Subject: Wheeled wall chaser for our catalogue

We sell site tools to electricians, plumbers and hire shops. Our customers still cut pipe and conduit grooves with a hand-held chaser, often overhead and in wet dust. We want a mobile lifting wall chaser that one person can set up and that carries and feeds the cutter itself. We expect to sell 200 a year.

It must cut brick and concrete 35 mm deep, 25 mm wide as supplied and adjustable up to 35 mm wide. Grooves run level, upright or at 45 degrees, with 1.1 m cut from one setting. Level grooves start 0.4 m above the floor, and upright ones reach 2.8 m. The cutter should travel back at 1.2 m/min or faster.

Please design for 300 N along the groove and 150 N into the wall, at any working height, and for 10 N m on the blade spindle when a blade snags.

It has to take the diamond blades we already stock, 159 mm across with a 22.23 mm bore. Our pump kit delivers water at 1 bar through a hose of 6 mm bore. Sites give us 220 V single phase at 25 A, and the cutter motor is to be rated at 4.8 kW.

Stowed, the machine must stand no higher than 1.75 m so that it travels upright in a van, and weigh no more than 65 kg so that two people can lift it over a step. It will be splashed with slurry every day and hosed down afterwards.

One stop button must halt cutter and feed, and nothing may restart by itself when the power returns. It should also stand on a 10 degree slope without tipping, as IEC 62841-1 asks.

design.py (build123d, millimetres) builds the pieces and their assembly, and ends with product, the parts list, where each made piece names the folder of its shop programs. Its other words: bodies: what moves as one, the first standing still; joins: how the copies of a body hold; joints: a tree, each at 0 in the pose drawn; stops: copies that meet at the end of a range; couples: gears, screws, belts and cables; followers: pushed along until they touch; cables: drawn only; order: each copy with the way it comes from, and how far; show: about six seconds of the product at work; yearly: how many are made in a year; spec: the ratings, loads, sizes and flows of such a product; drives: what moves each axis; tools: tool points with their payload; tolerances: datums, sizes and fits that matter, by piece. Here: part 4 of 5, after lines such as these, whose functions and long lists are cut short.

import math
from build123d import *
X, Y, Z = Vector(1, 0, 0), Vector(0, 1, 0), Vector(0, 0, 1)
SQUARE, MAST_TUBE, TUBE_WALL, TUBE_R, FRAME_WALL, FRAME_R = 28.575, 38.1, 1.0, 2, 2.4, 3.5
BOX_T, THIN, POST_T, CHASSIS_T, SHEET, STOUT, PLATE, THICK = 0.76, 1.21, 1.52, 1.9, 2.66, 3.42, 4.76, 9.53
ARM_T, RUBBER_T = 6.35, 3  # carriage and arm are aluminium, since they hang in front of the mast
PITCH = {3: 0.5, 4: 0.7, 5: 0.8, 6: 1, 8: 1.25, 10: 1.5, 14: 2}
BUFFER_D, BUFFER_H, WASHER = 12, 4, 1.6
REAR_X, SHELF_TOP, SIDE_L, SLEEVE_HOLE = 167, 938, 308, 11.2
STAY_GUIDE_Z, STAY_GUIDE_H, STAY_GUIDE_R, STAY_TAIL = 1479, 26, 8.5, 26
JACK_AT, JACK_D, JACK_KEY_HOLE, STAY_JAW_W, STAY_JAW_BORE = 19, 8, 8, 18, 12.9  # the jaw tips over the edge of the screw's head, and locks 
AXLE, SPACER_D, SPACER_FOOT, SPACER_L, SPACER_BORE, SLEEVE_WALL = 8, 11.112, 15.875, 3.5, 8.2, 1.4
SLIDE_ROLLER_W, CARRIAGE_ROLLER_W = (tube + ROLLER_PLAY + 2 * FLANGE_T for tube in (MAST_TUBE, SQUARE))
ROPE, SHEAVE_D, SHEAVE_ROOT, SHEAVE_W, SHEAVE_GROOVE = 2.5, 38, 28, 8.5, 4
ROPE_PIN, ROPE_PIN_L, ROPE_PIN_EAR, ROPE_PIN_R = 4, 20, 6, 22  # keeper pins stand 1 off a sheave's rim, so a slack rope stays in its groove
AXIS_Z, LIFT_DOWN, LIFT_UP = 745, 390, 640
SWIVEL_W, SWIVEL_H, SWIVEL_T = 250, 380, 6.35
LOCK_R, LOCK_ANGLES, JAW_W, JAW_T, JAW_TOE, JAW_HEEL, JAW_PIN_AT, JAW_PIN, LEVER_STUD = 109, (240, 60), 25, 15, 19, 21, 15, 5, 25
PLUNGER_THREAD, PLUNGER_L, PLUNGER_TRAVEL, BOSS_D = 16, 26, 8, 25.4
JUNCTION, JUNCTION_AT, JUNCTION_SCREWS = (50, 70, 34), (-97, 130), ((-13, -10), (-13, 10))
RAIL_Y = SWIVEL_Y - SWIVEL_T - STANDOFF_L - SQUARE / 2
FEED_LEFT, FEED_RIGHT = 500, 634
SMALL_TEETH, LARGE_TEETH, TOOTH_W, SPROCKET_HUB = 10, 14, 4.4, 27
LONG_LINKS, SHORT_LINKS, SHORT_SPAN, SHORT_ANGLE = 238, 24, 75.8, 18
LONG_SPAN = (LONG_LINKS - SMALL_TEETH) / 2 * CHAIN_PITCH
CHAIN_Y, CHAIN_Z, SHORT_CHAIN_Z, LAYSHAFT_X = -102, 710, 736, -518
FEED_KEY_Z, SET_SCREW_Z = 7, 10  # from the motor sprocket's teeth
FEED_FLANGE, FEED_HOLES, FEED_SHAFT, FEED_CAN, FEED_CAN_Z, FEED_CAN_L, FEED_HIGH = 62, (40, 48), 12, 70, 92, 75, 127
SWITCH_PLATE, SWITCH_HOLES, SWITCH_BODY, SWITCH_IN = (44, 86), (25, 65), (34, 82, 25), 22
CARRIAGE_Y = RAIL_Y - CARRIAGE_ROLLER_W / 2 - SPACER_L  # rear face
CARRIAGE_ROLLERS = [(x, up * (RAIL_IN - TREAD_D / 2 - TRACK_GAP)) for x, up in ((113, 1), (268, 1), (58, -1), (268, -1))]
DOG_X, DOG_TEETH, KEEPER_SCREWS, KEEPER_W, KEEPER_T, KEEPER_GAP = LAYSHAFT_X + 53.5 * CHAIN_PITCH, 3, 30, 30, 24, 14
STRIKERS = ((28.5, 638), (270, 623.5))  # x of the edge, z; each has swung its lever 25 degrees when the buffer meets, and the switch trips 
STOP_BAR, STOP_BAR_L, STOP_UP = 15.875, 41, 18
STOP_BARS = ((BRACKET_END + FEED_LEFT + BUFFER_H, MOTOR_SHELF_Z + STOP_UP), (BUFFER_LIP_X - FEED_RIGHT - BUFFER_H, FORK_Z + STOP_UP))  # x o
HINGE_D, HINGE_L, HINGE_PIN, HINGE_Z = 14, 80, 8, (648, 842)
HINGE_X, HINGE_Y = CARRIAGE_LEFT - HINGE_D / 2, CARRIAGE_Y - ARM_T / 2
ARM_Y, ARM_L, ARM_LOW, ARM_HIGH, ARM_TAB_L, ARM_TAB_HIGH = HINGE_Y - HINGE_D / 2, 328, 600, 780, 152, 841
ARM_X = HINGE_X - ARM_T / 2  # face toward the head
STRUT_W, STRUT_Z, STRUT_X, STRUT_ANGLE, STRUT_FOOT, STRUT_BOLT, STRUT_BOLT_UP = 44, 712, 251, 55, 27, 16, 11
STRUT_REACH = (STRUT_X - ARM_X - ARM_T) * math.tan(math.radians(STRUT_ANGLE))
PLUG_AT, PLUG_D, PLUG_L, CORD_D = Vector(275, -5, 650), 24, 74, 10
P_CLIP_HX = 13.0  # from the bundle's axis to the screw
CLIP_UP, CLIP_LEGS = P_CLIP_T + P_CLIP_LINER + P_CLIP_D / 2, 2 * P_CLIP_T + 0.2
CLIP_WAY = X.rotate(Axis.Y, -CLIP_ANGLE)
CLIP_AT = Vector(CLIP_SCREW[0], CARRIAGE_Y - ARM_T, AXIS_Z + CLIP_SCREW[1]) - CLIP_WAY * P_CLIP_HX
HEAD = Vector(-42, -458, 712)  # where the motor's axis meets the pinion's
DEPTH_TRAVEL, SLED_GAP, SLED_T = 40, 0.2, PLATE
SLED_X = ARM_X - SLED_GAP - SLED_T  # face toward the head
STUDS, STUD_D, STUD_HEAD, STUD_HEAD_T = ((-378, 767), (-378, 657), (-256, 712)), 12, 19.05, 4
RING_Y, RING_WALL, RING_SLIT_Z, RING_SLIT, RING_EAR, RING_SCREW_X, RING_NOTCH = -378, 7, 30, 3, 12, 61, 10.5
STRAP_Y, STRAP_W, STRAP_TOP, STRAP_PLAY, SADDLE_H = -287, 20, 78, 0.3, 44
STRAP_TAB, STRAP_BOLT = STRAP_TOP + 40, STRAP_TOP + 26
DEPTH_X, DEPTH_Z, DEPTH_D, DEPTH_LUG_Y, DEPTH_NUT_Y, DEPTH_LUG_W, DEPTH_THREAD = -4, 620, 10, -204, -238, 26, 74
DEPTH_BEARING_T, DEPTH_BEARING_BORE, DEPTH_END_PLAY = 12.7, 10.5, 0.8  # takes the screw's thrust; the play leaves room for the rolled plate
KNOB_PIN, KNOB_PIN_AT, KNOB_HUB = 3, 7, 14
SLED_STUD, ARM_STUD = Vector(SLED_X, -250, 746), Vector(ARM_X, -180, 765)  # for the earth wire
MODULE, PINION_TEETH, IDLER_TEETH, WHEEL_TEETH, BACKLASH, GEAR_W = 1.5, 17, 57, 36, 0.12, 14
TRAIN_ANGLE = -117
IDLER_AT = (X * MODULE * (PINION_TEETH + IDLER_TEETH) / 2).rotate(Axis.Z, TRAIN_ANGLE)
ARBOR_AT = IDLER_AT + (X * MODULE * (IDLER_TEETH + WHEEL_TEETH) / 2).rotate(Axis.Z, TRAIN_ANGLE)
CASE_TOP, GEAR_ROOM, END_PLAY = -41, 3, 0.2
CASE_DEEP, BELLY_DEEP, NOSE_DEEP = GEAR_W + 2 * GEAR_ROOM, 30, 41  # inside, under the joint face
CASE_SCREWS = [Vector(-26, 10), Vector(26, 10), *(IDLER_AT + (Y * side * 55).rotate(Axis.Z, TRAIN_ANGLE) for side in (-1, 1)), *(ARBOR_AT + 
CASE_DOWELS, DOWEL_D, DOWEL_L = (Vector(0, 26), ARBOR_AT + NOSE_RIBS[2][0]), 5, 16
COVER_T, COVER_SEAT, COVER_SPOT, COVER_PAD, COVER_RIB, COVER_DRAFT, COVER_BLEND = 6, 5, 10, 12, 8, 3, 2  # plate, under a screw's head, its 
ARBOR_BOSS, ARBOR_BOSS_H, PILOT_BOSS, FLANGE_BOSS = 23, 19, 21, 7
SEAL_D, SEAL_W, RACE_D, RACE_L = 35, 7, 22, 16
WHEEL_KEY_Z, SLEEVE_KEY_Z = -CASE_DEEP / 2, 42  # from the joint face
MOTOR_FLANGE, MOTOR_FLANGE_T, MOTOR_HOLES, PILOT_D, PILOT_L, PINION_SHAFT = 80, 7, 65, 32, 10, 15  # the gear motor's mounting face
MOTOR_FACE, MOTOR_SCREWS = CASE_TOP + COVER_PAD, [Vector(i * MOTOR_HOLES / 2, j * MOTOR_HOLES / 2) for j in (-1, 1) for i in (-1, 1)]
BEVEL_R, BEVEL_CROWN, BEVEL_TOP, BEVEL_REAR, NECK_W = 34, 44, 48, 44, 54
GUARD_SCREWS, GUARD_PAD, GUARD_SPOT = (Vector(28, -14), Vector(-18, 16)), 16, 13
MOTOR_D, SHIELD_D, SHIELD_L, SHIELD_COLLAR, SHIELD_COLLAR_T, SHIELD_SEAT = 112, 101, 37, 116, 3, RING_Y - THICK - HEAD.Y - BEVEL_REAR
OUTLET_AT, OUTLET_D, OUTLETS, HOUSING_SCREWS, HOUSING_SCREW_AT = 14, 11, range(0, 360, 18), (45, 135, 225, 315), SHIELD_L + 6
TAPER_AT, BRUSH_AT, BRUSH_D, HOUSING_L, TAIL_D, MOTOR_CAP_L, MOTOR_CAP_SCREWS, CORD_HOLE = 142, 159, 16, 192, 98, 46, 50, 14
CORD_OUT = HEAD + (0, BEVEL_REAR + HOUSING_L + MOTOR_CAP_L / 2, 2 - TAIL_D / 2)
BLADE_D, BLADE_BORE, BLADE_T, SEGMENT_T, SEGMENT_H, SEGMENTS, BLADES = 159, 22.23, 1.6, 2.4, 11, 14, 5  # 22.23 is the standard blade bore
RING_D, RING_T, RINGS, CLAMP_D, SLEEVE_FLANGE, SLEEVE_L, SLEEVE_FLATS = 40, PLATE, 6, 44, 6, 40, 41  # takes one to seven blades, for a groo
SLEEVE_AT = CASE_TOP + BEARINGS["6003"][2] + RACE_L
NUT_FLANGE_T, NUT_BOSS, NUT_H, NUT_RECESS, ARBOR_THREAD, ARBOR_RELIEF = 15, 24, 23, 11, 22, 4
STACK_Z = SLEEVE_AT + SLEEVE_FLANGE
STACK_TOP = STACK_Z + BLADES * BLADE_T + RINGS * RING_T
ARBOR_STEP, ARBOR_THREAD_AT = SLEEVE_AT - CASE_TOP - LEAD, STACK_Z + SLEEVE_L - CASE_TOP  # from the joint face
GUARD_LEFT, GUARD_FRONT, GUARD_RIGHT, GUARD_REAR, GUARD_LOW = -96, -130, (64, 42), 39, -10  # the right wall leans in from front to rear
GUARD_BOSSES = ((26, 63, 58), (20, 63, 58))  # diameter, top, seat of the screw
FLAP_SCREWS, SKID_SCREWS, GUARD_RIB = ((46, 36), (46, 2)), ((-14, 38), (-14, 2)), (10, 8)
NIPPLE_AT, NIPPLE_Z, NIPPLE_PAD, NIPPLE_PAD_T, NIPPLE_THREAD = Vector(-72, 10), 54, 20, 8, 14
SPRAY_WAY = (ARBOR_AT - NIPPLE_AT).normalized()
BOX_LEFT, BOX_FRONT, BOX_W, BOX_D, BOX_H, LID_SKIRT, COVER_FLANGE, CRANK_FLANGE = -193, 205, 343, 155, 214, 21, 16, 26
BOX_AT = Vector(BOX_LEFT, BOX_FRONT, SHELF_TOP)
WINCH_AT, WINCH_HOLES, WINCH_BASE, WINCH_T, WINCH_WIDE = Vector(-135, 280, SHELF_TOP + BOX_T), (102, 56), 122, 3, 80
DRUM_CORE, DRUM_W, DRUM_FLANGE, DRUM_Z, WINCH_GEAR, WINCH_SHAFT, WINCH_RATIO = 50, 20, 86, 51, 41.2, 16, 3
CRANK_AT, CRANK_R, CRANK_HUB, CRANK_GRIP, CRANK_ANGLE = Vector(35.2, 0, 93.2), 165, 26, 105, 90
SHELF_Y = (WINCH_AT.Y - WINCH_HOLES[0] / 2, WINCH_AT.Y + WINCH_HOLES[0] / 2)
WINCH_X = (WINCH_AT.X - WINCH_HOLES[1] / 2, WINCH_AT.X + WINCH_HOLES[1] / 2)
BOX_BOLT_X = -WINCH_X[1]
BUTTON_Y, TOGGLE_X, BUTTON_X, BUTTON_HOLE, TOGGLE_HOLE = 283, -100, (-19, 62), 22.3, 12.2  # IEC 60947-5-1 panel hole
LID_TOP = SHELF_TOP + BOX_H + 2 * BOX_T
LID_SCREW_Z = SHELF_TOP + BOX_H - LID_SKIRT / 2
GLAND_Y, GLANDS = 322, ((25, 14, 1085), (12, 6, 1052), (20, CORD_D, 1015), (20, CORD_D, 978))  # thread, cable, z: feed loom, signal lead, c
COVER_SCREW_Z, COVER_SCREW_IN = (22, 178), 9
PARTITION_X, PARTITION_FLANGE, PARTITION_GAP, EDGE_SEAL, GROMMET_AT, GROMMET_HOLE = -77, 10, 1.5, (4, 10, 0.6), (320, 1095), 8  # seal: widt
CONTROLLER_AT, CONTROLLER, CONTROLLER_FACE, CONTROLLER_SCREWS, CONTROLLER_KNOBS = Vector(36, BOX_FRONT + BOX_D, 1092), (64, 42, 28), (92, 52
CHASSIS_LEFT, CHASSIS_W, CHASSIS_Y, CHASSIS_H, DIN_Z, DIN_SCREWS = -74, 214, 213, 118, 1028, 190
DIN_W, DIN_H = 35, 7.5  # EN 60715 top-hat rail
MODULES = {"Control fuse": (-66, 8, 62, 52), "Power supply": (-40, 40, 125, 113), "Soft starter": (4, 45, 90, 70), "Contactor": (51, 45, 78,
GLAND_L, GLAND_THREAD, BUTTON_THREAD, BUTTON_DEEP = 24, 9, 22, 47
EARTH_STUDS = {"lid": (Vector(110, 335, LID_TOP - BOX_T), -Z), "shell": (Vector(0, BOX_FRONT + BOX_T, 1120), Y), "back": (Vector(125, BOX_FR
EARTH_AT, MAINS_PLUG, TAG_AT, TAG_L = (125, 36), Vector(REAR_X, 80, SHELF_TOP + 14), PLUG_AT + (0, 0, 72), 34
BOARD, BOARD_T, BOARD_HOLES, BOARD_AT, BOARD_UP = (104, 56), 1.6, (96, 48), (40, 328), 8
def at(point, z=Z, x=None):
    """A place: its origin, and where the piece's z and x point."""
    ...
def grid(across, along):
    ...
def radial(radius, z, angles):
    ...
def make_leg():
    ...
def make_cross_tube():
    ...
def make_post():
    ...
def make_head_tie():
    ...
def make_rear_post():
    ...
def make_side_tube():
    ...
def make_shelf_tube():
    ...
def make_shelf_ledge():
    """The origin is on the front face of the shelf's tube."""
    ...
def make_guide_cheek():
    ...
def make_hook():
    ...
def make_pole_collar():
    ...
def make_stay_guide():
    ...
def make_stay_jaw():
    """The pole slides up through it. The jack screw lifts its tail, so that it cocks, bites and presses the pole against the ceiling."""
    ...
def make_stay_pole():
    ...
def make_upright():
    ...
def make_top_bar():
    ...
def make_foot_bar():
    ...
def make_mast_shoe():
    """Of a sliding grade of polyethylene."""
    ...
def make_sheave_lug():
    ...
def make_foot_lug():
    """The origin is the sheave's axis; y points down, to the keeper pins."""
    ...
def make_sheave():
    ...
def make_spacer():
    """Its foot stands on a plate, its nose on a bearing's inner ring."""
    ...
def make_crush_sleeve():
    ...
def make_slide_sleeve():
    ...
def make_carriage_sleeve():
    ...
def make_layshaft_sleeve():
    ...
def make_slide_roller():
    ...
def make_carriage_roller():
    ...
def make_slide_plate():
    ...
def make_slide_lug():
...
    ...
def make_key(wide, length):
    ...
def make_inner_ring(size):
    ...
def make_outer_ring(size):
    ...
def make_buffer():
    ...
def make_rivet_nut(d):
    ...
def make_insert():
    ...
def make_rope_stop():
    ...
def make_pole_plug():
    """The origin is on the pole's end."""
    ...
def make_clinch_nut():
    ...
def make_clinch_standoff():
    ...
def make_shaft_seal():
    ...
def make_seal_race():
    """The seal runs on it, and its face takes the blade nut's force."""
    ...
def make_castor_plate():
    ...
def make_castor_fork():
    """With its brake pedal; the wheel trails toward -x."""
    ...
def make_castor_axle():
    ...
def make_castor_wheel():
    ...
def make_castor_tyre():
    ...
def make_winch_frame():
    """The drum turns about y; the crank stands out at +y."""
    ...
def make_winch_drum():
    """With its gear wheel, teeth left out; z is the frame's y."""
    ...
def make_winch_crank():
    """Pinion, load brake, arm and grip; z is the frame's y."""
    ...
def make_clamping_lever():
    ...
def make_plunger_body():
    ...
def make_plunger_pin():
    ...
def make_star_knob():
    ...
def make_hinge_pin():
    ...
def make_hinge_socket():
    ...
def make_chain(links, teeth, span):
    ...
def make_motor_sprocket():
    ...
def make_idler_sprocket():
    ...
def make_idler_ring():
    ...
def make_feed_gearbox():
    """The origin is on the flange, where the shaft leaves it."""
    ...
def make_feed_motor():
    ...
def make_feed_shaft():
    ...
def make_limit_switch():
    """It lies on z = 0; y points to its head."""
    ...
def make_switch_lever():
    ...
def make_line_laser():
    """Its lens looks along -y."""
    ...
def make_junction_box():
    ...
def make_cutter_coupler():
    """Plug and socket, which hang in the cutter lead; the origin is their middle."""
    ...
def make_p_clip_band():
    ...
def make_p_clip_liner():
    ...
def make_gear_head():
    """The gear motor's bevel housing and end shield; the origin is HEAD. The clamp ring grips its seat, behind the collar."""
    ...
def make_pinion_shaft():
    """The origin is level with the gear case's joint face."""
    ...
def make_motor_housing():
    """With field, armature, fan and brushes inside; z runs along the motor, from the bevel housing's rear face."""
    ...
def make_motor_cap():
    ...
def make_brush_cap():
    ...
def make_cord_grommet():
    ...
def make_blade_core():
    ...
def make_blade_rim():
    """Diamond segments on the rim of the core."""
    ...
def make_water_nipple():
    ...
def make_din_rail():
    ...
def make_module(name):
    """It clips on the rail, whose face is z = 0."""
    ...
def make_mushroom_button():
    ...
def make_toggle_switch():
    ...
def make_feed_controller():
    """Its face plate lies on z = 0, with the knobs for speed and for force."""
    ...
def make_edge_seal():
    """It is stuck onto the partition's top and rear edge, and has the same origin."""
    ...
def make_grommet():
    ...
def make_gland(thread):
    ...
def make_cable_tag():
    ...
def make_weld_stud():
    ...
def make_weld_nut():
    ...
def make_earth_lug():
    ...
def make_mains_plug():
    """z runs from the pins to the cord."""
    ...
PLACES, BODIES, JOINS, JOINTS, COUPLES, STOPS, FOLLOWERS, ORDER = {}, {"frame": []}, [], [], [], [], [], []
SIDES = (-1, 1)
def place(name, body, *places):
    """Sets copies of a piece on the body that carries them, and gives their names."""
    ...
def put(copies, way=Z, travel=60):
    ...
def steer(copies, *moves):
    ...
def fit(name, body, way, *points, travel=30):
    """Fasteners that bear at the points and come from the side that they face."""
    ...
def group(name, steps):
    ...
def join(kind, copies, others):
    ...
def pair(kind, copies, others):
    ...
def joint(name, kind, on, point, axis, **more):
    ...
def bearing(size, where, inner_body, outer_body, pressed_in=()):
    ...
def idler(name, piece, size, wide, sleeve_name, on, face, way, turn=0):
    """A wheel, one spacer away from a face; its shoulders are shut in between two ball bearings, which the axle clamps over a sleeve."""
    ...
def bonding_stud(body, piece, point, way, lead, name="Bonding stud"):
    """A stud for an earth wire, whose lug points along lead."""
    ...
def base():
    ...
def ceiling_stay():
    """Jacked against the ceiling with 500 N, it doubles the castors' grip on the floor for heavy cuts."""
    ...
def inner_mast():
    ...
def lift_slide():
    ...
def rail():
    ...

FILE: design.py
def carriage():
    plate = place("Carriage plate", "feed", at((0, CARRIAGE_Y, AXIS_Z), -Y))
    dog_at = Vector(DOG_X, CARRIAGE_Y, CHAIN_Z)
    dog = place("Chain dog", "feed", at(dog_at))
    strikers = place("Striker", "feed", *[at((x, CARRIAGE_Y, z), Z * side, X * side) for side, (x, z) in zip(SIDES, STRIKERS)])
    bars = place("Stop bar", "feed", *[at((x - side * STOP_BAR / 2, CARRIAGE_Y, z), Y) for side, (x, z) in zip(SIDES, STOP_BARS)])
    buffers = place("Buffer", "feed", *[at((x, CHAIN_Y, z), -X * side) for side, (x, z) in zip(SIDES, STOP_BARS)])
    hinges = [at((HINGE_X, HINGE_Y, z), way) for z, way in zip(HINGE_Z, (Z, -Z))]
    pins, sockets = place("Hinge pin", "feed", *hinges), place("Hinge socket", "feed", *hinges)
    arm = place("Head arm", "feed", at((ARM_X + ARM_T, ARM_Y, HEAD.Z), -X, -Y))
    lug = place("Depth bearing", "feed", at((DEPTH_X, DEPTH_LUG_Y, DEPTH_Z), -Y))
    join("weld", dog + strikers + bars + pins, plate)
    join("weld", sockets + lug, arm)
    pair("glue", buffers, bars)
    joint("feed", "slide", "swivel", (DOG_X, RAIL_Y, AXIS_Z), X, range=[-FEED_LEFT, FEED_RIGHT])
    STOPS.extend([{"joint": "feed", "at": -FEED_LEFT, "between": [buffers[0], "Motor bracket-1"]}, {"joint": "feed", "at": FEED_RIGHT, "between": [buffers[1], "Idler fork-1"]}])
    weldment = [put(plate), put(dog + strikers + bars, Y), put(pins + sockets, -X), put(arm, -Y), put(lug, -X), put(buffers[:1], -X, 10), put(buffers[1:], X, 10), *bonding_stud("feed", arm, ARM_STUD, -X, Z, "Alloy stud"), *depth_sled()]
    corner = Vector(ARM_X + ARM_T, CARRIAGE_Y - ARM_T, STRUT_Z)
    heel, toe = Vector(STRUT_X + STRUT_BOLT, corner.Y, STRUT_Z + STRUT_BOLT_UP), corner - Y * (STRUT_REACH + STRUT_BOLT)
    weldment += [put(place("Strut", "feed", at(corner)), X), fit("Button screw M6x16", "feed", -Y, heel - Y * SHEET), fit("Lock nut M6", "feed", Y, heel + Y * ARM_T),
                 fit("Button screw M6x16", "feed", X, toe + X * SHEET), fit("Lock nut M6", "feed", -X, toe - X * ARM_T)]
    clip_at = at(CLIP_AT, -Y, CLIP_WAY)
    weldment += [put(place("Clip band", "feed", clip_at) + place("Clip liner", "feed", clip_at), -Y, 20), fit("Button screw with thread lock M5x8", "feed", -Y, CLIP_AT + CLIP_WAY * P_CLIP_HX - Y * CLIP_LEGS)]
    faces = [Vector(x, CARRIAGE_Y, AXIS_Z + z) for x, z in CARRIAGE_ROLLERS]
    steps = []
    for k, face in enumerate(faces, 1):
        _, roller = idler(f"carriage roller {k}", "Carriage roller", "608", CARRIAGE_ROLLER_W, "Carriage sleeve", "feed", face, Y)
        steps.append(steer(roller, Z * math.copysign(20, AXIS_Z - face.Z), -Y * 80))
    return steps + [put(place("Spacer", "feed", *[at(face, Y) for face in faces]), -Y), steer(group("carriage", weldment), -Y * 12, Z * 14, -Y * 80),
                    fit("Button screw M8x65", "feed", -Y, *[face - Y * ARM_T for face in faces], travel=75), fit("Lock nut M8", "feed", Y, *[face + Y * (SPACER_L + CARRIAGE_ROLLER_W) for face in faces]),
                    steer(place("Chain keeper", "feed", at(dog_at, Y)), Y * 20, Z * 60), fit("Cap screw with thread lock M4x30", "feed", Y, *[dog_at + (0, KEEPER_T, side * KEEPER_SCREWS / 2) for side in SIDES], travel=60)]


def depth_sled():
    plate = place("Sled", "depth", at((SLED_X, HEAD.Y, HEAD.Z), X))
    collar = place("Clamp ring", "depth", at((HEAD.X, RING_Y, HEAD.Z), -Y))
    strap = place("Motor strap", "depth", at((HEAD.X, STRAP_Y, HEAD.Z), -Y))
    bar = place("Strap bar", "depth", at((HEAD.X, STRAP_Y, HEAD.Z), -Y))
    tab = Vector(HEAD.X - MOTOR_D / 2 - STRAP_PLAY, STRAP_Y, HEAD.Z + STRAP_BOLT)
    saddle = place("Saddle", "depth", at((HEAD.X, STRAP_Y + PLATE / 2, HEAD.Z), -Y))
    nut = place("Depth nut", "depth", at((DEPTH_X, DEPTH_NUT_Y, DEPTH_Z), -Y))
    weld_nut = fit("Nut M8", "depth", Z, (HEAD.X, STRAP_Y, HEAD.Z + STRAP_TOP + PLATE))
    screw_at = Vector(DEPTH_X, DEPTH_LUG_Y - DEPTH_BEARING_T, DEPTH_Z)
    screw = place("Depth screw", "depth screw", at(screw_at, -Y))
    join("weld", collar + saddle + strap + bar + nut, plate)
    join("weld", weld_nut["put"], bar)
    studs = place("Sled stud", "feed", *[at((ARM_X, y, z), -X) for y, z in STUDS])
    joint("depth", "slide", "feed", (SLED_X, STRAP_Y, HEAD.Z), -Y, range=[0, DEPTH_TRAVEL], holds_by=nut + screw)
    joint("depth screw", "hinge", "feed", screw_at, Y)
    COUPLES.append({"follows": "depth screw", "drive": "depth", "ratio": 360 / PITCH[DEPTH_D], "between": screw + nut})
    STOPS.extend({"joint": "depth", "at": end, "between": [plate[0], studs[0]]} for end in (0, DEPTH_TRAVEL))
    sled = group("sled", [put(plate), put(collar + saddle + bar + nut, -X), put(strap, -X), fit("Button screw M6x20", "depth", -X, tab - X * PLATE), fit("Lock nut M6", "depth", X, tab + X * PLATE, travel=15),
                          weld_nut, *bonding_stud("depth", plate, SLED_STUD, -X, Z), put(screw, Y, 70)])
    knob_at = Vector(DEPTH_X, DEPTH_LUG_Y + DEPTH_END_PLAY, DEPTH_Z)
    pin = fit("Dowel 3x14", "depth screw", -X, knob_at + (KNOB_HUB / 2, KNOB_PIN_AT, 0), travel=20)
    join("press", pin["put"], screw)
    return [steer(sled, -Y * 28, -X * 60), *[steer([stud], -X * 10, Z * (40 if z > HEAD.Z else -40)) for stud, (_, z) in zip(studs, STUDS)],
            fit("Button screw with thread lock M6x16", "feed", X, *[(ARM_X + ARM_T, y, z) for y, z in STUDS]),
            put(place("Star knob", "depth screw", at(knob_at, Y)), Y, 20), pin]


def cutter_motor(along):
    """The bought gear motor; a tooth of its pinion points along."""
    face = at(HEAD + Y * BEVEL_REAR, Y)
    return (place("Gear head", "depth", at(HEAD)) + place("Pinion shaft", "pinion", at(HEAD + Z * CASE_TOP, Z, along)) + place("Motor housing", "depth", face) + place("Motor cap", "depth", face * Pos(0, 0, HOUSING_L))
            + place("Motor screw", "depth", *[face * where for where in radial(MOTOR_D / 2, HOUSING_SCREW_AT, HOUSING_SCREWS)])
            + place("Brush cap", "depth", *[face * where for where in radial(MOTOR_D / 2 - 10, BRUSH_AT, (0, 180))]))


def cutter_head():
    face, along = HEAD + Z * CASE_TOP, X.rotate(Axis.Z, TRAIN_ANGLE)
    between = along.rotate(Axis.Z, 180 / WHEEL_TEETH)  # a gap of the wheel faces the idler
    case, cover = place("Gear case", "depth", at(face)), place("Gear cover", "depth", at(face))
    motor, gear = cutter_motor(along), place("Idler gear", "idler gear", at(face + IDLER_AT, Z, along))
    arbor = place("Arbor", "spindle", at(face + ARBOR_AT, Z, between))
    wheel = place("Arbor wheel", "spindle", at(face + ARBOR_AT - Z * (GEAR_ROOM + GEAR_W), Z, between))
    lower, upper = [], []
    for name, shaft, centre, floor, below, above in (("spindle", arbor, ARBOR_AT, NOSE_DEEP, "6001", "6003"), ("idler gear", gear, IDLER_AT, CASE_DEEP, "6000", "6000")):
        joint(name, "hinge", "depth", face + centre, Z)
        lower += bearing(below, at(face + centre - Z * floor, -Z), name, "depth")
        upper += bearing(above, at(face + centre), name, "depth")
        join("press", [lower[-2], upper[-2]], shaft)
    joint("pinion", "hinge", "depth", face, Z)
    COUPLES.extend([{"follows": "idler gear", "drive": "spindle", "ratio": -WHEEL_TEETH / IDLER_TEETH, "between": gear + wheel},
                    {"follows": "pinion", "drive": "idler gear", "ratio": -IDLER_TEETH / PINION_TEETH, "between": ["Pinion shaft-1", *gear]}])
    dowels = place("Dowel 5x16", "depth", *[at(face + point - Z * DOWEL_L / 2) for point in CASE_DOWELS])
    seal = place("Shaft seal", "depth", at(face + ARBOR_AT + Z * (ARBOR_BOSS_H - SEAL_W)))
    race = place("Seal race", "spindle", at(HEAD + ARBOR_AT + Z * (SLEEVE_AT - RACE_L)))
    for copies, others in ((dowels, case), (seal, cover), (wheel + race, arbor)):
        join("press", copies, others)

    def key(name, radius, z):
        return put(place(name, "spindle", at(face + ARBOR_AT + between * radius + Z * z, between, Z.cross(between))), between, 10)

    # Each bearing is pressed on its loose shaft by its inner ring. The shafts then slide into the case, and the cover over them, by hand.
    spindle = group("arbor", [put(arbor), key("Key 5x12", 17 / 2 - 3, WHEEL_KEY_Z), put(wheel, -Z), put(lower[:2], -Z, 20), put(upper[:2], Z, 100), put(race, Z, 100)])
    idler_shaft = group("idler shaft", [put(gear), put(lower[2:], -Z, 20), put(upper[2:], Z, 20)])
    steps = [put(case), put(dowels), put(idler_shaft), put(spindle), put(cover, Z, 110), fit("Cap screw with thread lock M5x16", "depth", Z, *[face + point + Z * COVER_SEAT for point in CASE_SCREWS]),
             put(seal, Z, 100), put(motor, Z, 80), fit("Cap screw with thread lock M5x16", "depth", Z, *[HEAD + point + Z * (MOTOR_FACE + MOTOR_FLANGE_T) for point in MOTOR_SCREWS], travel=90),
             key("Key 4x16", 14 / 2 - 2.5, SLEEVE_KEY_Z), put(place("Blade sleeve", "spindle", at(HEAD + ARBOR_AT + Z * SLEEVE_AT, Z, between)))]
    for k in range(RINGS):
        seat = HEAD + ARBOR_AT + Z * (STACK_Z + k * (RING_T + BLADE_T))
        steps.append(fit("Blade ring", "spindle", Z, seat, travel=60))
        if k < BLADES:
            blade = at(seat + Z * RING_T, Z, X.rotate(Axis.Z, 180 * k / SEGMENTS))
            steps.append(put(place("Blade core", "spindle", blade) + place("Blade rim", "spindle", blade)))
    flap_at, skid_at, nipple = HEAD + Y * GUARD_FRONT, HEAD + X * (GUARD_LEFT - SWIVEL_T), HEAD + NIPPLE_AT + Z * NIPPLE_Z
    guard = group("guard", [
        put(place("Guard", "depth", at(HEAD))), fit("Water nipple", "depth", Z, nipple + Z * NIPPLE_PAD_T), put(place("Spray bar", "depth", at(nipple, Z, SPRAY_WAY)), -Z, 80), put(place("Splash flap", "depth", at(flap_at, -Y)), -Y),
        fit("Black button screw with thread lock M5x12", "depth", -Y, *[flap_at + (x, -RUBBER_T, z) for x, z in FLAP_SCREWS])])
    steps += [fit("Flange nut", "spindle", Z, HEAD + ARBOR_AT + Z * STACK_TOP), put(guard, Z, 100),
              fit("Black button screw with thread lock M6x20", "depth", Z, *[HEAD + point + Z * seat for point, (_, _, seat) in zip(GUARD_SCREWS, GUARD_BOSSES)]),
              put(place("Side skid", "depth", at(skid_at, X)), -X), fit("Black button screw with thread lock M5x16", "depth", -X, *[skid_at + (0, y, z) for y, z in SKID_SCREWS])]
    grommet = fit("Cord grommet", "depth", -Z, CORD_OUT)
    join("press", grommet["put"], ["Motor cap-1"])
    join("clamp", ["Clamp ring-1"], ["Gear head-1"])
    return [put(group("cutter head", steps), -Y, 260), fit("Cap screw with thread lock M5x25", "depth", Z, (HEAD.X + RING_SCREW_X, RING_Y - THICK / 2, HEAD.Z + RING_SLIT_Z + RING_SLIT + RING_EAR)),
            fit("Hexagon bolt with thread lock M8x40", "depth", Z, (HEAD.X, STRAP_Y, HEAD.Z + MOTOR_D / 2 + 40), travel=45), grommet]


def box_sheet(name, origin, screws=(), inward=0):
    """Shell, back or lid, with its earthing stud and the weld nuts for the screws of its left and right side."""
    piece, (point, way) = place(f"Box {name}", "frame", at(origin)), EARTH_STUDS[name]
    welded = [fit("Weld stud", "frame", way, point), *[fit("Weld nut M4", "frame", -X * side, *[screw - X * side * inward for screw in row], travel=10) for side, row in zip(SIDES, screws)]]
    join("weld", [copy for step in welded for copy in step["put"]], piece)
    return [put(piece), *welded, fit("Earth lug", "frame", way, point + way * 0.8), fit("Nut M4", "frame", way, point + way * 1.6)]


def control_box():
    floor, right, rear = SHELF_TOP + BOX_T, BOX_LEFT + BOX_W, BOX_FRONT + BOX_D
    drum_at, crank_at = WINCH_AT + Z * DRUM_Z, WINCH_AT + (0, CRANK_AT.X, CRANK_AT.Z)
    drum = place("Winch drum", "drum", at(drum_at, -X))
    winch = place("Winch frame", "frame", at(WINCH_AT, Z, Y)) + drum + place("Winch crank", "crank", at(crank_at, -X, Y.rotate(Axis.X, CRANK_ANGLE)))
    joint("drum", "hinge", "frame", drum_at, X)
    joint("crank", "hinge", "frame", crank_at, X)
    COUPLES.extend([*({"follows": "drum", "drive": stage, "ratio": 360 / (math.pi * (DRUM_CORE + ROPE)), "cable": True} for stage in ("lift", "mast")),
                    {"follows": "crank", "drive": "drum", "ratio": -WINCH_RATIO, "between": ["Winch crank-1", drum[0]], "unit": True}])

    chassis = place("Chassis", "frame", at((CHASSIS_LEFT, CHASSIS_Y, floor)))
    rail_at = Vector(CHASSIS_LEFT + CHASSIS_W / 2, CHASSIS_Y + CHASSIS_T, DIN_Z)
    screws, feet = [rail_at + X * side * DIN_SCREWS / 2 for side in SIDES], [Vector(*BOARD_AT, floor) + point for point in grid(*BOARD_HOLES)]
    nuts = fit("Clinch nut M4", "frame", -Y, *[point - Y * CHASSIS_T for point in screws])
    standoffs = place("Clinch standoff M3x8", "frame", *[at(point) for point in feet])
    din_rail = place("DIN rail", "frame", at(rail_at, Y))
    modules = [place(name, "frame", at((x, rail_at.Y + DIN_H, DIN_Z), Y))[0] for name, (x, *_) in MODULES.items()]
    join("press", nuts["put"] + standoffs, chassis)
    join("snap", modules, din_rail)
    earth = Vector(EARTH_AT[0], CHASSIS_Y, floor + EARTH_AT[1])
    panel = group("panel", [put(chassis), nuts, put(standoffs, -Z), fit("Pan screw M4x10", "frame", -Y, earth), fit("Earth lug", "frame", Y, earth + Y * CHASSIS_T), fit("Nut M4", "frame", Y, earth + Y * (CHASSIS_T + 0.8)),
                            put(din_rail, Y), fit("Pan screw M4x5", "frame", Y, *[point + Y for point in screws]),
                            put(place("Relay board", "frame", at((*BOARD_AT, floor + BOARD_UP)))), fit("Pan screw M3x6", "frame", Z, *[point + Z * (BOARD_UP + BOARD_T) for point in feet])])
    bolts = [Vector(x, y, floor + (CHASSIS_T if x == BOX_BOLT_X else WINCH_T)) for x in (*WINCH_X, BOX_BOLT_X) for y in SHELF_Y]
    under = [Vector(bolt.X, bolt.Y, SHELF_TOP - SQUARE) for bolt in bolts]
    back_screws = [[Vector(x, rear - COVER_SCREW_IN, SHELF_TOP + z) for z in COVER_SCREW_Z] for x in (BOX_LEFT, right)]
    lid_screws = [[Vector(x, BOX_FRONT + BOX_D / 2, LID_SCREW_Z)] for x in (BOX_LEFT, right)]
    corner = at((PARTITION_X, BOX_FRONT + BOX_T, floor))
    partition, seal = place("Box partition", "frame", corner), place("Edge seal", "frame", corner)
    grommet = fit("Grommet", "frame", X, (PARTITION_X, *GROMMET_AT), travel=10)
    join("weld", partition, ["Box shell-1"])
    join("glue", seal, partition)
    shell = group("shell", [*box_sheet("shell", BOX_AT, lid_screws, BOX_T), put(partition, Y, BOX_D), put(seal, Y + Z, 20), grommet])
    steps = [put(shell), put(winch, Y, 160), steer(panel, Y * 12, Z * BOX_H), fit("Hexagon bolt M8x45", "frame", Z, *bolts, travel=50),
             fit("Washer M8", "frame", -Z, *under), fit("Lock nut M8", "frame", -Z, *[point - Z * WASHER for point in under]), put(modules, Y, 40)]
    for thread, _, z in GLANDS:
        steps += [fit(f"Gland M{thread}", "frame", X, (right, GLAND_Y, z)), fit(f"Gland nut M{thread}", "frame", -X, (right - BOX_T, GLAND_Y, z), travel=12)]
    tops = [Vector(x, BUTTON_Y, LID_TOP) for x in BUTTON_X]
    lid = group("lid", [*box_sheet("lid", (BOX_LEFT, BOX_FRONT, LID_TOP)), fit("Start button", "frame", Z, tops[0], travel=60), fit("Stop button", "frame", Z, tops[1], travel=60),
                        fit("Button nut", "frame", -Z, *[point - Z * BOX_T for point in tops], travel=60), put(place("Toggle switch", "frame", at((TOGGLE_X, BUTTON_Y, LID_TOP - BOX_T))), -Z),
                        fit("Toggle nut", "frame", Z, (TOGGLE_X, BUTTON_Y, LID_TOP), travel=40)])
    ears = [CONTROLLER_AT + X * side * CONTROLLER_SCREWS / 2 for side in SIDES]
    back = box_sheet("back", BOX_AT + Y * BOX_D, back_screws, 2 * BOX_T)
    ear_nuts = fit("Weld nut M4", "frame", -Y, *[ear - Y * BOX_T for ear in ears], travel=10)
    join("weld", ear_nuts["put"], ["Box back-1"])
    back += [ear_nuts, fit("Feed controller", "frame", Y, CONTROLLER_AT, travel=40), fit("Pan screw M4x10", "frame", Y, *[ear + Y * CONTROLLER_FACE[2] for ear in ears])]
    steps += [put(group("back", back), Y), put(lid, Z, 80)]
    for side, low, (high,) in zip(SIDES, back_screws, lid_screws):
        steps.append(fit("Pan screw M4x6", "frame", X * side, *low, high + X * side * BOX_T, travel=10))
    join("rests", ["Mains plug-1"], ["Side tube-2"])
    return steps + [put(place("Mains plug", "frame", at(MAINS_PLUG, Y))), put(place("Cutter coupler", "lift", at(PLUG_AT)) + place("Cable tag", "lift", at(TAG_AT)), X)]


for stage in (base, ceiling_stay, inner_mast, lift_slide, rail, cutter_head, control_box):
    ORDER.extend(stage())


def copies(name, piece):
    return [where * piece for where in PLACES[name]]


if __name__ == "__main__":
    assembly = Compound(children=[
        *copies("Leg", make_leg()),  # Leg
        *copies("Cross tube", make_cross_tube()),  # Cross tube
        *copies("Post", make_post()),  # Post
        *copies("Head tie", make_head_tie()),  # Head tie
        *copies("Rear post", make_rear_post()),  # Rear post
        *copies("Side tube", make_side_tube()),  # Side tube
        *copies("Shelf tube", make_shelf_tube()),  # Shelf tube
        *copies("Shelf ledge", make_shelf_ledge()),  # Shelf ledge
        *copies("Guide cheek", make_guide_cheek()),  # Guide cheek
        *copies("Hook", make_hook()),  # Hook
        *copies("Pole collar", make_pole_collar()),  # Pole collar
        *copies("Stay guide", make_stay_guide()),  # Stay guide
        *copies("Crush sleeve", make_crush_sleeve()),  # Crush sleeve
        *copies("Castor plate", make_castor_plate()),  # Castor plate
        *copies("Castor fork", make_castor_fork()),  # Castor fork
        *copies("Castor axle", make_castor_axle()),  # Castor axle
        *copies("Castor wheel", make_castor_wheel()),  # Castor wheel
        *copies("Castor tyre", make_castor_tyre()),  # Castor tyre
        *copies("Upright", make_upright()),  # Upright
        *copies("Top bar", make_top_bar()),  # Top bar
        *copies("Foot bar", make_foot_bar()),  # Foot bar
        *copies("Sheave lug", make_sheave_lug()),  # Sheave lug
        *copies("Foot lug", make_foot_lug()),  # Foot lug
        *copies("Mast shoe", make_mast_shoe()),  # Mast shoe
        *copies("Grooved pin 6x45", make_dowel(6, 45)),  # Grooved pin 6x45
        *copies("Insert M6x7", make_insert()),  # Insert M6x7
        *copies("Black button screw with thread lock M6x8", make_button_screw(6, 8)),  # Black button screw with thread lock M6x8
        *copies("Spacer", make_spacer()),  # Spacer
        *copies("Sheave", make_sheave()),  # Sheave
        *copies("Bearing 608 inner ring", make_inner_ring("608")),  # Bearing 608 inner ring

        *copies("Bearing 608 outer ring", make_outer_ring("608")),  # Bearing 608 outer ring
        *copies("Hexagon bolt M8x30", make_hex_bolt(8, 30)),  # Hexagon bolt M8x30
        *copies("Lock nut M8", make_lock_nut(8)),  # Lock nut M8
        *copies("Hexagon bolt M8x25", make_hex_bolt(8, 25)),  # Hexagon bolt M8x25
        *copies("Dowel 4x20", make_dowel(ROPE_PIN, ROPE_PIN_L)),  # Dowel 4x20
        *copies("Bright cap screw M8x25", make_cap_screw(8, 25)),  # Bright cap screw M8x25
        *copies("Stay jaw", make_stay_jaw()),  # Stay jaw
        *copies("Stay pole", make_stay_pole()),  # Stay pole
        *copies("Pole plug", make_pole_plug()),  # Pole plug
        *copies("Slide plate", make_slide_plate()),  # Slide plate
        *copies("Stub axle", make_stub_axle()),  # Stub axle
        *copies("Plunger boss", make_plunger_boss()),  # Plunger boss
        *copies("Slide lug", make_slide_lug()),  # Slide lug
        *copies("Buffer", make_buffer()),  # Buffer
        *copies("Slide roller", make_slide_roller()),  # Slide roller
        *copies("Slide sleeve", make_slide_sleeve()),  # Slide sleeve
        *copies("Button screw M8x75", make_button_screw(8, 75)),  # Button screw M8x75
        *copies("Rope stop", make_rope_stop()),  # Rope stop
        *copies("Swivel hub", make_swivel_hub()),  # Swivel hub
        *copies("Bearing 6305 inner ring", make_inner_ring("6305")),  # Bearing 6305 inner ring
        *copies("Bearing 6305 outer ring", make_outer_ring("6305")),  # Bearing 6305 outer ring
        *copies("Index disc", make_index_disc()),  # Index disc
        *copies("Countersunk screw with thread lock M6x16", make_sunk_screw(6, 16)),  # Countersunk screw with thread lock M6x16
        *copies("Swivel plate", make_swivel_plate()),  # Swivel plate
        *copies("Junction box", make_junction_box()),  # Junction box
        *copies("Button screw M5x12", make_button_screw(5, 12)),  # Button screw M5x12
        *copies("Lock pad", make_lock_pad()),  # Lock pad
        *copies("Lock jaw", make_lock_jaw()),  # Lock jaw
        *copies("Dowel 5x20", make_dowel(5, 20)),  # Dowel 5x20
        *copies("Plunger body", make_plunger_body()),  # Plunger body
        *copies("Plunger pin", make_plunger_pin()),  # Plunger pin
        *copies("Axle cap", make_axle_cap()),  # Axle cap
        *copies("Countersunk screw with thread lock M8x20", make_sunk_screw(8, 20)),  # Countersunk screw with thread lock M8x20
        *copies("Clamping lever", make_clamping_lever()),  # Clamping lever
        *copies("Rail tube", make_rail_tube()),  # Rail tube
        *copies("Rail end", make_rail_end()),  # Rail end
        *copies("Standoff", make_standoff()),  # Standoff
        *copies("Motor bracket", make_motor_bracket()),  # Motor bracket
        *copies("Sprocket lug", make_sprocket_lug()),  # Sprocket lug
        *copies("Idler fork", make_idler_fork()),  # Idler fork
        *copies("Switch plate", make_switch_plate()),  # Switch plate
        *copies("Rivet nut M6", make_rivet_nut(6)),  # Rivet nut M6
        *copies("Rivet nut M4", make_rivet_nut(4)),  # Rivet nut M4
        *copies("Black screw M4x12", make_cap_screw(4, 12)),  # Black screw M4x12
        *copies("Bonding stud", make_weld_stud()),  # Bonding stud
        *copies("Alloy stud", make_weld_stud()),  # Alloy stud
        *copies("End bar", make_end_bar()),  # End bar
        *copies("Washer M6", make_washer(6)),  # Washer M6
        *copies("Hexagon bolt M6x30", make_hex_bolt(6, 30)),  # Hexagon bolt M6x30
        *copies("Line laser", make_line_laser()),  # Line laser
        *copies("Pan screw M4x16", make_pan_screw(4, 16)),  # Pan screw M4x16
        *copies("Cluster sprocket", make_cluster_sprocket()),  # Cluster sprocket
        *copies("Layshaft sleeve", make_layshaft_sleeve()),  # Layshaft sleeve
        *copies("Idler sprocket", make_idler_sprocket()),  # Idler sprocket
        *copies("Idler ring", make_idler_ring()),  # Idler ring
        *copies("Hexagon bolt M8x70", make_hex_bolt(8, 70)),  # Hexagon bolt M8x70
        *copies("Hexagon bolt M8x40", make_hex_bolt(8, 40)),  # Hexagon bolt M8x40
        *copies("Feed gearbox", make_feed_gearbox()),  # Feed gearbox
        *copies("Feed motor", make_feed_motor()),  # Feed motor
        *copies("Feed shaft", make_feed_shaft()),  # Feed shaft
        *copies("Motor sprocket", make_motor_sprocket()),  # Motor sprocket
        *copies("Short chain", make_chain(SHORT_LINKS, LARGE_TEETH, SHORT_SPAN)),  # Short chain
        *copies("Long chain", make_chain(LONG_LINKS, SMALL_TEETH, LONG_SPAN)),  # Long chain
        *copies("Hexagon bolt with thread lock M6x12", make_hex_bolt(6, 12)),  # Hexagon bolt with thread lock M6x12
        *copies("Key 4x16", make_key(4, 16)),  # Key 4x16
        *copies("Set screw with thread lock M5x6", make_set_screw(5, 6)),  # Set screw with thread lock M5x6
        *copies("Switch lever", make_switch_lever()),  # Switch lever
        *copies("Limit switch", make_limit_switch()),  # Limit switch
        *copies("Black screw with thread lock M5x12", make_cap_screw(5, 12)),  # Black screw with thread lock M5x12
        *copies("Carriage plate", make_carriage_plate()),  # Carriage plate
        *copies("Chain dog", make_chain_dog()),  # Chain dog
        *copies("Striker", make_striker()),  # Striker
        *copies("Stop bar", make_stop_bar()),  # Stop bar
        *copies("Hinge pin", make_hinge_pin()),  # Hinge pin
        *copies("Hinge socket", make_hinge_socket()),  # Hinge socket
        *copies("Head arm", make_head_arm()),  # Head arm
        *copies("Depth bearing", make_depth_bearing()),  # Depth bearing
        *copies("Sled", make_sled()),  # Sled
        *copies("Clamp ring", make_clamp_ring()),  # Clamp ring
        *copies("Motor strap", make_motor_strap()),  # Motor strap
        *copies("Strap bar", make_strap_bar()),  # Strap bar
        *copies("Button screw M6x20", make_button_screw(6, 20)),  # Button screw M6x20
        *copies("Button screw M6x16", make_button_screw(6, 16)),  # Button screw M6x16
        *copies("Saddle", make_saddle()),  # Saddle
        *copies("Depth nut", make_depth_nut()),  # Depth nut
        *copies("Nut M8", make_nut(8, 6.8)),  # Nut M8
        *copies("Depth screw", make_depth_screw()),  # Depth screw
        *copies("Sled stud", make_sled_stud()),  # Sled stud
        *copies("Dowel 3x14", make_dowel(3, 14)),  # Dowel 3x14
        *copies("Button screw with thread lock M6x16", make_button_screw(6, 16)),  # Button screw with thread lock M6x16
        *copies("Star knob", make_star_knob()),  # Star knob
        *copies("Strut", make_strut()),  # Strut
        *copies("Lock nut M6", make_lock_nut(6)),  # Lock nut M6
        *copies("Clip band", make_p_clip_band()),  # Clip band
        *copies("Clip liner", make_p_clip_liner()),  # Clip liner
        *copies("Button screw with thread lock M5x8", make_button_screw(5, 8)),  # Button screw with thread lock M5x8
        *copies("Carriage roller", make_carriage_roller()),  # Carriage roller
        *copies("Carriage sleeve", make_carriage_sleeve()),  # Carriage sleeve
        *copies("Button screw M8x65", make_button_screw(8, 65)),  # Button screw M8x65
        *copies("Chain keeper", make_chain_keeper()),  # Chain keeper
        *copies("Cap screw with thread lock M4x30", make_cap_screw(4, 30)),  # Cap screw with thread lock M4x30
        *copies("Washer M8", make_washer(8)),  # Washer M8
        *copies("Hexagon bolt with thread lock M8x20", make_hex_bolt(8, 20)),  # Hexagon bolt with thread lock M8x20
        *copies("Gear case", make_gear_case()),  # Gear case
        *copies("Gear cover", make_gear_cover()),  # Gear cover
        *copies("Pinion shaft", make_pinion_shaft()),  # Pinion shaft
        *copies("Idler gear", make_idler_gear()),  # Idler gear
        *copies("Arbor", make_arbor()),  # Arbor
        *copies("Arbor wheel", make_arbor_wheel()),  # Arbor wheel
        *copies("Bearing 6001 inner ring", make_inner_ring("6001")),  # Bearing 6001 inner ring
        *copies("Bearing 6001 outer ring", make_outer_ring("6001")),  # Bearing 6001 outer ring
        *copies("Bearing 6003 inner ring", make_inner_ring("6003")),  # Bearing 6003 inner ring
        *copies("Bearing 6003 outer ring", make_outer_ring("6003")),  # Bearing 6003 outer ring
        *copies("Bearing 6000 inner ring", make_inner_ring("6000")),  # Bearing 6000 inner ring
        *copies("Bearing 6000 outer ring", make_outer_ring("6000")),  # Bearing 6000 outer ring
        *copies("Dowel 5x16", make_dowel(5, 16)),  # Dowel 5x16
        *copies("Shaft seal", make_shaft_seal()),  # Shaft seal
        *copies("Seal race", make_seal_race()),  # Seal race
        *copies("Key 5x12", make_key(5, 12)),  # Key 5x12
        *copies("Motor housing", make_motor_housing()),  # Motor housing
        *copies("Gear head", make_gear_head()),  # Gear head
        *copies("Brush cap", make_brush_cap()),  # Brush cap
        *copies("Cap screw with thread lock M5x16", make_cap_screw(5, 16)),  # Cap screw with thread lock M5x16
        *copies("Earth lug", make_earth_lug()),  # Earth lug
        *copies("Pan screw M4x6", make_pan_screw(4, 6)),  # Pan screw M4x6
        *copies("Motor screw", make_button_screw(4, 8)),  # Motor screw
        *copies("Motor cap", make_motor_cap()),  # Motor cap
        *copies("Blade sleeve", make_blade_sleeve()),  # Blade sleeve
        *copies("Blade ring", make_blade_ring()),  # Blade ring
        *copies("Blade core", make_blade_core()),  # Blade core
        *copies("Blade rim", make_blade_rim()),  # Blade rim
        *copies("Guard", make_guard()),  # Guard
        *copies("Water nipple", make_water_nipple()),  # Water nipple
        *copies("Spray bar", make_spray_bar()),  # Spray bar
        *copies("Splash flap", make_splash_flap()),  # Splash flap
        *copies("Black button screw with thread lock M5x12", make_button_screw(5, 12)),  # Black button screw with thread lock M5x12
        *copies("Flange nut", make_flange_nut()),  # Flange nut
        *copies("Black button screw with thread lock M6x20", make_button_screw(6, 20)),  # Black button screw with thread lock M6x20
        *copies("Side skid", make_side_skid()),  # Side skid
        *copies("Black button screw with thread lock M5x16", make_button_screw(5, 16)),  # Black button screw with thread lock M5x16
        *copies("Cord grommet", make_cord_grommet()),  # Cord grommet
        *copies("Cap screw with thread lock M5x25", make_cap_screw(5, 25)),  # Cap screw with thread lock M5x25
        *copies("Hexagon bolt with thread lock M8x40", make_hex_bolt(8, 40)),  # Hexagon bolt with thread lock M8x40
        *copies("Winch drum", make_winch_drum()),  # Winch drum
        *copies("Winch frame", make_winch_frame()),  # Winch frame
        *copies("Winch crank", make_winch_crank()),  # Winch crank
        *copies("Chassis", make_chassis()),  # Chassis
        *copies("Clinch nut M4", make_clinch_nut()),  # Clinch nut M4
        *copies("Clinch standoff M3x8", make_clinch_standoff()),  # Clinch standoff M3x8
        *copies("DIN rail", make_din_rail()),  # DIN rail
        *copies("Control fuse", make_module("Control fuse")),  # Control fuse
        *copies("Power supply", make_module("Power supply")),  # Power supply
        *copies("Soft starter", make_module("Soft starter")),  # Soft starter
        *copies("Contactor", make_module("Contactor")),  # Contactor
        *copies("Breaker", make_module("Breaker")),  # Breaker
        *copies("Terminal block", make_module("Terminal block")),  # Terminal block
        *copies("Pan screw M4x10", make_pan_screw(4, 10)),  # Pan screw M4x10
        *copies("Nut M4", make_nut(4, 3.2)),  # Nut M4
        *copies("Pan screw M4x5", make_pan_screw(4, 5)),  # Pan screw M4x5
        *copies("Relay board", make_relay_board()),  # Relay board
        *copies("Pan screw M3x6", make_pan_screw(3, 6)),  # Pan screw M3x6
        *copies("Box shell", make_box_shell()),  # Box shell
        *copies("Box partition", make_box_partition()),  # Box partition
        *copies("Edge seal", make_edge_seal()),  # Edge seal
        *copies("Grommet", make_grommet()),  # Grommet
        *copies("Weld stud", make_weld_stud()),  # Weld stud
        *copies("Weld nut M4", make_weld_nut()),  # Weld nut M4
        *copies("Hexagon bolt M8x45", make_hex_bolt(8, 45)),  # Hexagon bolt M8x45
        *copies("Gland M25", make_gland(25)),  # Gland M25
        *copies("Gland nut M25", make_nut(25, 5, 30)),  # Gland nut M25
        *copies("Gland M12", make_gland(12)),  # Gland M12
        *copies("Gland nut M12", make_nut(12, 5, 17)),  # Gland nut M12
        *copies("Gland M20", make_gland(20)),  # Gland M20
        *copies("Gland nut M20", make_nut(20, 5, 25)),  # Gland nut M20
        *copies("Box lid", make_box_lid()),  # Box lid
        *copies("Start button", make_mushroom_button()),  # Start button
        *copies("Stop button", make_mushroom_button()),  # Stop button
        *copies("Button nut", make_nut(BUTTON_THREAD, 6, 27)),  # Button nut
        *copies("Toggle switch", make_toggle_switch()),  # Toggle switch
        *copies("Toggle nut", make_nut(12, 2.5, 14)),  # Toggle nut
        *copies("Box back", make_box_back()),  # Box back
        *copies("Feed controller", make_feed_controller()),  # Feed controller
        *copies("Mains plug", make_mains_plug()),  # Mains plug
        *copies("Cutter coupler", make_cutter_coupler()),  # Cutter coupler
        *copies("Cable tag", make_cable_tag()),  # Cable tag
    ])


# ================================================================ product
BLUE, CREAM, GREEN, BRIGHT, BLACK = "#1c2f9e paint", "#b9b79a paint", "#1f5a24 plastic", "stainless steel", "black plastic"
MILD, STAINLESS, ALLOY, GEAR_STEEL = "mild steel S235", "stainless steel 304", "aluminium 6061-T6", "case-hardening steel 16MnCr5"
MADE = {
    (MILD, BLUE): ("Leg", "Cross tube", "Post", "Head tie", "Rear post", "Side tube", "Shelf tube", "Shelf ledge", "Crush sleeve", "Guide cheek", "Pole collar"),
    ("structural steel S355", "zinc steel"): ("Stub axle",),
    (MILD, "zinc steel"): ("Lock jaw", "Axle cap"),
    (MILD, "blackened steel"): ("Blade sleeve", "Blade ring", "Flange nut"),
    (STAINLESS, BRIGHT): ("Hook", "Stay pole", "Stay guide", "Upright", "Top bar", "Foot bar", "Sheave lug", "Foot lug", "Sheave", "Spacer", "Slide sleeve", "Carriage sleeve", "Layshaft sleeve", "Rail tube", "Rail end", "Standoff",
                          "Motor bracket", "Sprocket lug", "Idler fork", "Switch plate", "Strut", "Sled", "Sled stud", "Clamp ring", "Motor strap", "Strap bar", "Saddle", "Depth nut", "Lock pad"),
    ("stainless steel 420", BRIGHT): ("Stay jaw",),
    ("steel C45", "blackened steel"): ("Cluster sprocket",),
    ("steel C45", "zinc steel"): ("Depth screw",),
    (GEAR_STEEL, "bright steel"): ("Idler gear", "Arbor wheel", "Arbor"),
    (ALLOY, BLUE): ("Swivel plate", "Slide plate", "Slide lug", "Plunger boss"),
    (ALLOY, "aluminium"): ("Swivel hub", "Index disc", "End bar", "Carriage plate", "Chain dog", "Stop bar", "Head arm", "Depth bearing"),
    ("aluminium 5052-H32", "aluminium"): ("Striker", "Chassis"),
    ("brass C360", "brass"): ("Spray bar",),
    ("aluminium A356", "aluminium"): ("Gear case", "Gear cover", "Guard"),
    ("acetal (POM)", "white plastic"): ("Slide roller", "Carriage roller", "Chain keeper"),
    ("HDPE", "white plastic"): ("Mast shoe",),
    ("acetal (POM)", BLACK): ("Side skid",),
    ("rubber EPDM", "black rubber"): ("Splash flap",),
    ("steel DC01", CREAM): ("Box shell", "Box partition", "Box back", "Box lid"),
    ("FR4", "green"): ("Relay board",),
}
STANDARD = {"Hexagon bolt": "ISO4017", "Button screw": "ISO7380", "Black button screw": "ISO7380", "Cap screw": "ISO4762", "Bright cap screw": "ISO4762", "Black screw": "ISO4762", "Countersunk screw": "ISO10642", "Pan screw": "ISO7045", "Set screw": "ISO4026",
            "Dowel": "ISO2338", "Lock nut": "ISO7040", "Nut": "ISO4032", "Washer": "ISO7089", "Clinch nut": "CLINCH", "Clinch standoff": "STANDOFF", "Insert": "INSERT"}


def thread(d, start, end, male=False, pitch=None):
    return {"male": male, "d": d, "pitch": pitch or PITCH[d], "from": [*start], "to": [*end]}


def axial(d, start, end, male=False, pitch=None):
    return [thread(d, Z * start, Z * end, male, pitch)]


def unit(bought, **parts):
    """Each part is its material, finish and grams, and its threads if it has any."""
    return {name.replace("_", " "): {"bought": bought, **dict(zip(("material", "finish", "grams", "threads"), part))} for name, part in parts.items()}


PIECES = {name: {"folder": name.lower().replace(" ", "_"), "material": material, "finish": finish} for (material, finish), names in MADE.items() for name in names}
PIECES["Depth screw"]["threads"] = axial(DEPTH_D, 7, 7 + DEPTH_THREAD, True) + axial(8, -DEPTH_BEARING_T - DEPTH_END_PLAY - 2, -DEPTH_BEARING_T - DEPTH_END_PLAY - 12, True)
PIECES["Depth nut"]["threads"] = axial(DEPTH_D, 0, THICK)
PIECES["Arbor"]["threads"] = axial(14, ARBOR_THREAD_AT, ARBOR_THREAD_AT + ARBOR_THREAD, True)
PIECES["Flange nut"]["threads"] = axial(14, NUT_RECESS, NUT_H)
PIECES["Stay guide"]["threads"] = [thread(JACK_D, (0, JACK_AT, 0), (0, JACK_AT, STAY_GUIDE_H))]
for name in PLACES:
    kind, _, size = name.replace(" with thread lock", "").rpartition(" ")
    if kind in STANDARD:
        PIECES[name] = {"bought": f"{STANDARD[kind]} {size}", "finish": "blackened steel" if kind.startswith(("Black", "Cap", "Set")) else "brass" if kind == "Insert" else "zinc steel"}
    elif name.startswith("Bearing") and name.endswith("ring"):
        PIECES[name] = {"bought": f"BEARING {name.split()[1]} 2RS"}
PIECES["Buffer"] = {"bought": f"FOOT {BUFFER_D}x{BUFFER_H}"}
for parts in (
    unit("swivel castor with brake, 100 x 32 PU, plate 92 x 64, 120 kg", Castor_plate=(MILD, BLUE, 190), Castor_fork=(MILD, BLUE, 330), Castor_axle=(MILD, "zinc steel", 32),
         Castor_wheel=("PP", BLACK, 70), Castor_tyre=("TPU", "#6e1414 plastic", 130)),
    unit("hand winch with 3:1 spur reducer, load brake and a slip clutch set to 700 N", Winch_frame=(MILD, "zinc steel", 645), Winch_drum=(MILD, "zinc steel", 1083), Winch_crank=(MILD, "blackened steel", 810)),
    unit("adjustable clamping lever M10 x 25, lever 78 mm, zinc", Clamping_lever=("zinc", "black paint", 140, axial(10, 0, -LEVER_STUD, True))),
    unit("index plunger M16x1.5, pin 8, travel 8, no rest position", Plunger_body=(MILD, "zinc steel", 35, axial(PLUNGER_THREAD, -1, -PLUNGER_L, True, 1.5)), Plunger_pin=("steel C45", BLACK, 35)),
    unit("star knob 40, M8 threaded bush, DIN 6336, with cross hole", Star_knob=("PA6-GF30", BLACK, 21, axial(8, 0, 14))),
    unit("weld-on bullet hinge 14 x 80, aluminium with stainless pin, 40 kg a pair", Hinge_pin=(ALLOY, "aluminium", 27), Hinge_socket=(ALLOY, "aluminium", 12)),
    unit("blind rivet nut M6, flat head, sheet 0.5-3, stainless", Rivet_nut_M6=(STAINLESS, BRIGHT, 4.3, axial(6, -7.5, -14))),
    unit("blind rivet nut M4, flat head, sheet 0.5-3, stainless", Rivet_nut_M4=(STAINLESS, BRIGHT, 1.4, axial(4, -5.5, -10))),
    unit("square weld nut M4, DIN 928", Weld_nut_M4=(MILD, "bright steel", 1, axial(4, 0, 3.5))),
    unit("grooved pin ISO 8740 6 x 45, stainless", Grooved_pin_6x45=(STAINLESS, BRIGHT, 10)),
    unit("swaged end stop 8 x 20 for 2.5 mm wire rope, steel, holds 4 kN", Rope_stop=(MILD, "zinc steel", 7)),
    unit("ribbed end plug for 12.7 x 2 tube", Pole_plug=("LDPE", "grey plastic", 1)),
    unit(f"roller chain ISO 606 083, 12.7 mm pitch, {LONG_LINKS} links with connecting link", Long_chain=("steel C45", "blackened steel", 1270)),
    unit(f"roller chain ISO 606 083, 12.7 mm pitch, {SHORT_LINKS} links with connecting link", Short_chain=("steel C45", "blackened steel", 128)),
    unit("sprocket 083, 10 teeth, bore 12, with keyway and set screw hole", Motor_sprocket=("steel C45", "blackened steel", 95, [thread(5, (SPROCKET_HUB / 2, 0, SET_SCREW_Z), (FEED_SHAFT / 2 + 1.8, 0, SET_SCREW_Z))])),
    unit("idler sprocket 083, 10 teeth, with sealed ball bearing, bore 8", Idler_sprocket=("steel C45", "blackened steel", 65), Idler_ring=("bearing steel 100Cr6", "bright steel", 8)),
    unit("worm gear motor 24 V 60 W, 16 rpm, 10 N m, self-locking, with suppressor, keyed shaft 12 mm", Feed_motor=(MILD, "black paint", 850), Feed_shaft=("steel C45", "bright steel", 55),
         Feed_gearbox=("aluminium A380", "#2b2b2d paint", 650, [thread(6, (x, y, 0), (x, y, 14)) for x, y in grid(*FEED_HOLES)])),
    unit("limit switch with adjustable roller lever, 1 NO + 1 NC, 5 A 250 V, IP65", Switch_lever=(STAINLESS, "blackened steel", 25),
         Limit_switch=("zinc", "#5b6a80 paint", 110, [thread(5, (x, y, 0), (x, y, 14)) for x, y in grid(*SWITCH_HOLES)])),
    unit("line laser module 24 V, 5 mW, class 2M, with foot", Line_laser=(ALLOY, "black paint", 30)),
    unit("junction box 50 x 70 x 34, IP65, with terminals", Junction_box=("PC", BLACK, 60, [thread(5, (x, y, 0), (x, y, 9)) for x, y in JUNCTION_SCREWS])),
    unit("cable coupler 250 V 25 A, 2 poles and earth, keyed, IP67", Cutter_coupler=("PA6", BLACK, 55)),
    unit("right-angle universal gear motor 220 V 4800 W, 8500 rpm, with fan, thermal cut-out and cord grip, flange 80, pinion shaft module 1.5 x 17 teeth",
         Gear_head=("aluminium A380", "aluminium", 950, [thread(6, point + Z * BEVEL_TOP, point + Z * (BEVEL_TOP - 14)) for point in GUARD_SCREWS]), Pinion_shaft=(GEAR_STEEL, "bright steel", 125),
         Motor_housing=("PA6-GF30", GREEN, 3700), Motor_cap=("PA6-GF30", GREEN, 90), Motor_screw=(MILD, "zinc steel", 1), Brush_cap=("bakelite", BLACK, 2)),
    unit("cord grommet with strain relief, for 10 mm cable", Cord_grommet=("rubber", "black rubber", 4)),
    unit("segmented diamond blade 159 x 22.23 x 2.4", Blade_core=("alloy steel 42CrMo4", "#1f78d1 paint", 175), Blade_rim=("sintered steel", "#55534e paint", 85)),
    unit("round-ended key 4 x 4 x 16", Key_4x16=("steel C45", "bright steel", 1.9)),
    unit("round-ended key 5 x 5 x 12", Key_5x12=("steel C45", "bright steel", 2.2)),
    unit("rotary shaft seal 22 x 35 x 7, type A, nbr", Shaft_seal=("rubber NBR", "black rubber", 9)),
    unit("inner ring IR 17 x 22 x 16, hardened and ground", Seal_race=("bearing steel 100Cr6", "bright steel", 19)),
    unit("P-clip 10 mm, band 12 wide, rubber-lined steel, M5", Clip_band=(MILD, "zinc steel", 5.4), Clip_liner=("rubber", "black rubber", 1.1)),
    unit("hose barb fitting M10x1 x 14, hose 6 mm, straight, nickel-plated brass", Water_nipple=("brass C360", "nickel", 14, axial(10, -1, -NIPPLE_THREAD, True, 1))),
    unit("top-hat rail EN 60715 35 x 7.5", DIN_rail=(MILD, "zinc steel", 73)),
    unit("DIN rail power supply 230 V to 24 V 5 A, 120 W", Power_supply=(ALLOY, "aluminium", 520)),
    unit("DIN rail fuse terminal with fuse 5 x 20, 2 A 250 V", Control_fuse=("PA6", "grey plastic", 20)),
    unit("DIN rail soft starter 230 V 25 A, single phase", Soft_starter=("PC", "light grey plastic", 250)),
    unit("contactor 2 poles 25 A AC-3, coil 230 V, with holding contact", Contactor=("PC", "light grey plastic", 290)),
    unit("residual current breaker with overload 230 V C25, 30 mA", Breaker=("PC", "white plastic", 190)),
    unit("DIN rail terminal block 4 mm2, live, neutral and earth", Terminal_block=("PA6", "grey plastic", 50)),
    unit("mushroom push button 22 mm, green, 1 NO, 3 A 240 V", Start_button=("PA6", "#3f8f62 plastic", 40, axial(BUTTON_THREAD, -0.5, -13, True, 1.5))),
    unit("emergency stop mushroom button 22 mm, red, latching, 1 NC, 3 A 240 V", Stop_button=("PA6", "#c8323a plastic", 42, axial(BUTTON_THREAD, -0.5, -13, True, 1.5))),
    unit("fixing nut M22x1.5", Button_nut=("PA6", BLACK, 4, axial(BUTTON_THREAD, 0, 6, False, 1.5))),
    unit("PWM speed controller 24 V 10 A for a panel, with knobs for speed and current limit, sealed face", Feed_controller=("ABS", BLACK, 90)),
    unit("self-adhesive edge seal 4 x 10, EPDM foam", Edge_seal=("foam", "black rubber", 8)),
    unit("rubber grommet for an 8 mm hole, 8 x 5, 0.8 mm panel", Grommet=("rubber", "black rubber", 0.4)),
    unit("toggle switch M12, on-on-on, wired as three ways, 10 A 250 V", Toggle_switch=("bakelite", "dark grey plastic", 27, axial(12, 0.5, 12, True, 1))),
    unit("mains plug 250 V 25 A, 2 poles and earth", Mains_plug=("PVC", BLACK, 60)),
    unit("cable tag, heat-shrink sleeve", Cable_tag=("PVC", "#d8b21e plastic", 2)),
    unit("ring terminal M4, 2.5 mm2", Earth_lug=("copper", "tin", 1)),
    unit("earthing stud M4 x 10, for stud welding", Weld_stud=(MILD, "copper", 1.1, axial(4, 0.8, 10, True))),
    unit("earthing stud M4 x 10, stainless, for stud welding", Bonding_stud=(STAINLESS, BRIGHT, 1.1, axial(4, 0.8, 10, True))),
    unit("earthing stud M4 x 10, aluminium, for stud welding", Alloy_stud=("aluminium 5052-H32", "aluminium", 0.4, axial(4, 0.8, 10, True))),
    unit("panel nut M12x1", Toggle_nut=("brass C360", "nickel", 1.5, axial(12, 0, 2.5, False, 1))),
    *[unit(f"cable gland M{d} x 1.5, nylon, IP68", **{f"Gland_M{d}": ("PA6", BLACK, d // 2, axial(d, 0, -GLAND_THREAD, True, 1.5))}) for d in (12, 20, 25)],
    *[unit(f"gland locknut M{d} x 1.5, nylon", **{f"Gland_nut_M{d}": ("PA6", BLACK, 2, axial(d, 0, 5, False, 1.5))}) for d in (12, 20, 25)],
):
    PIECES.update(parts)
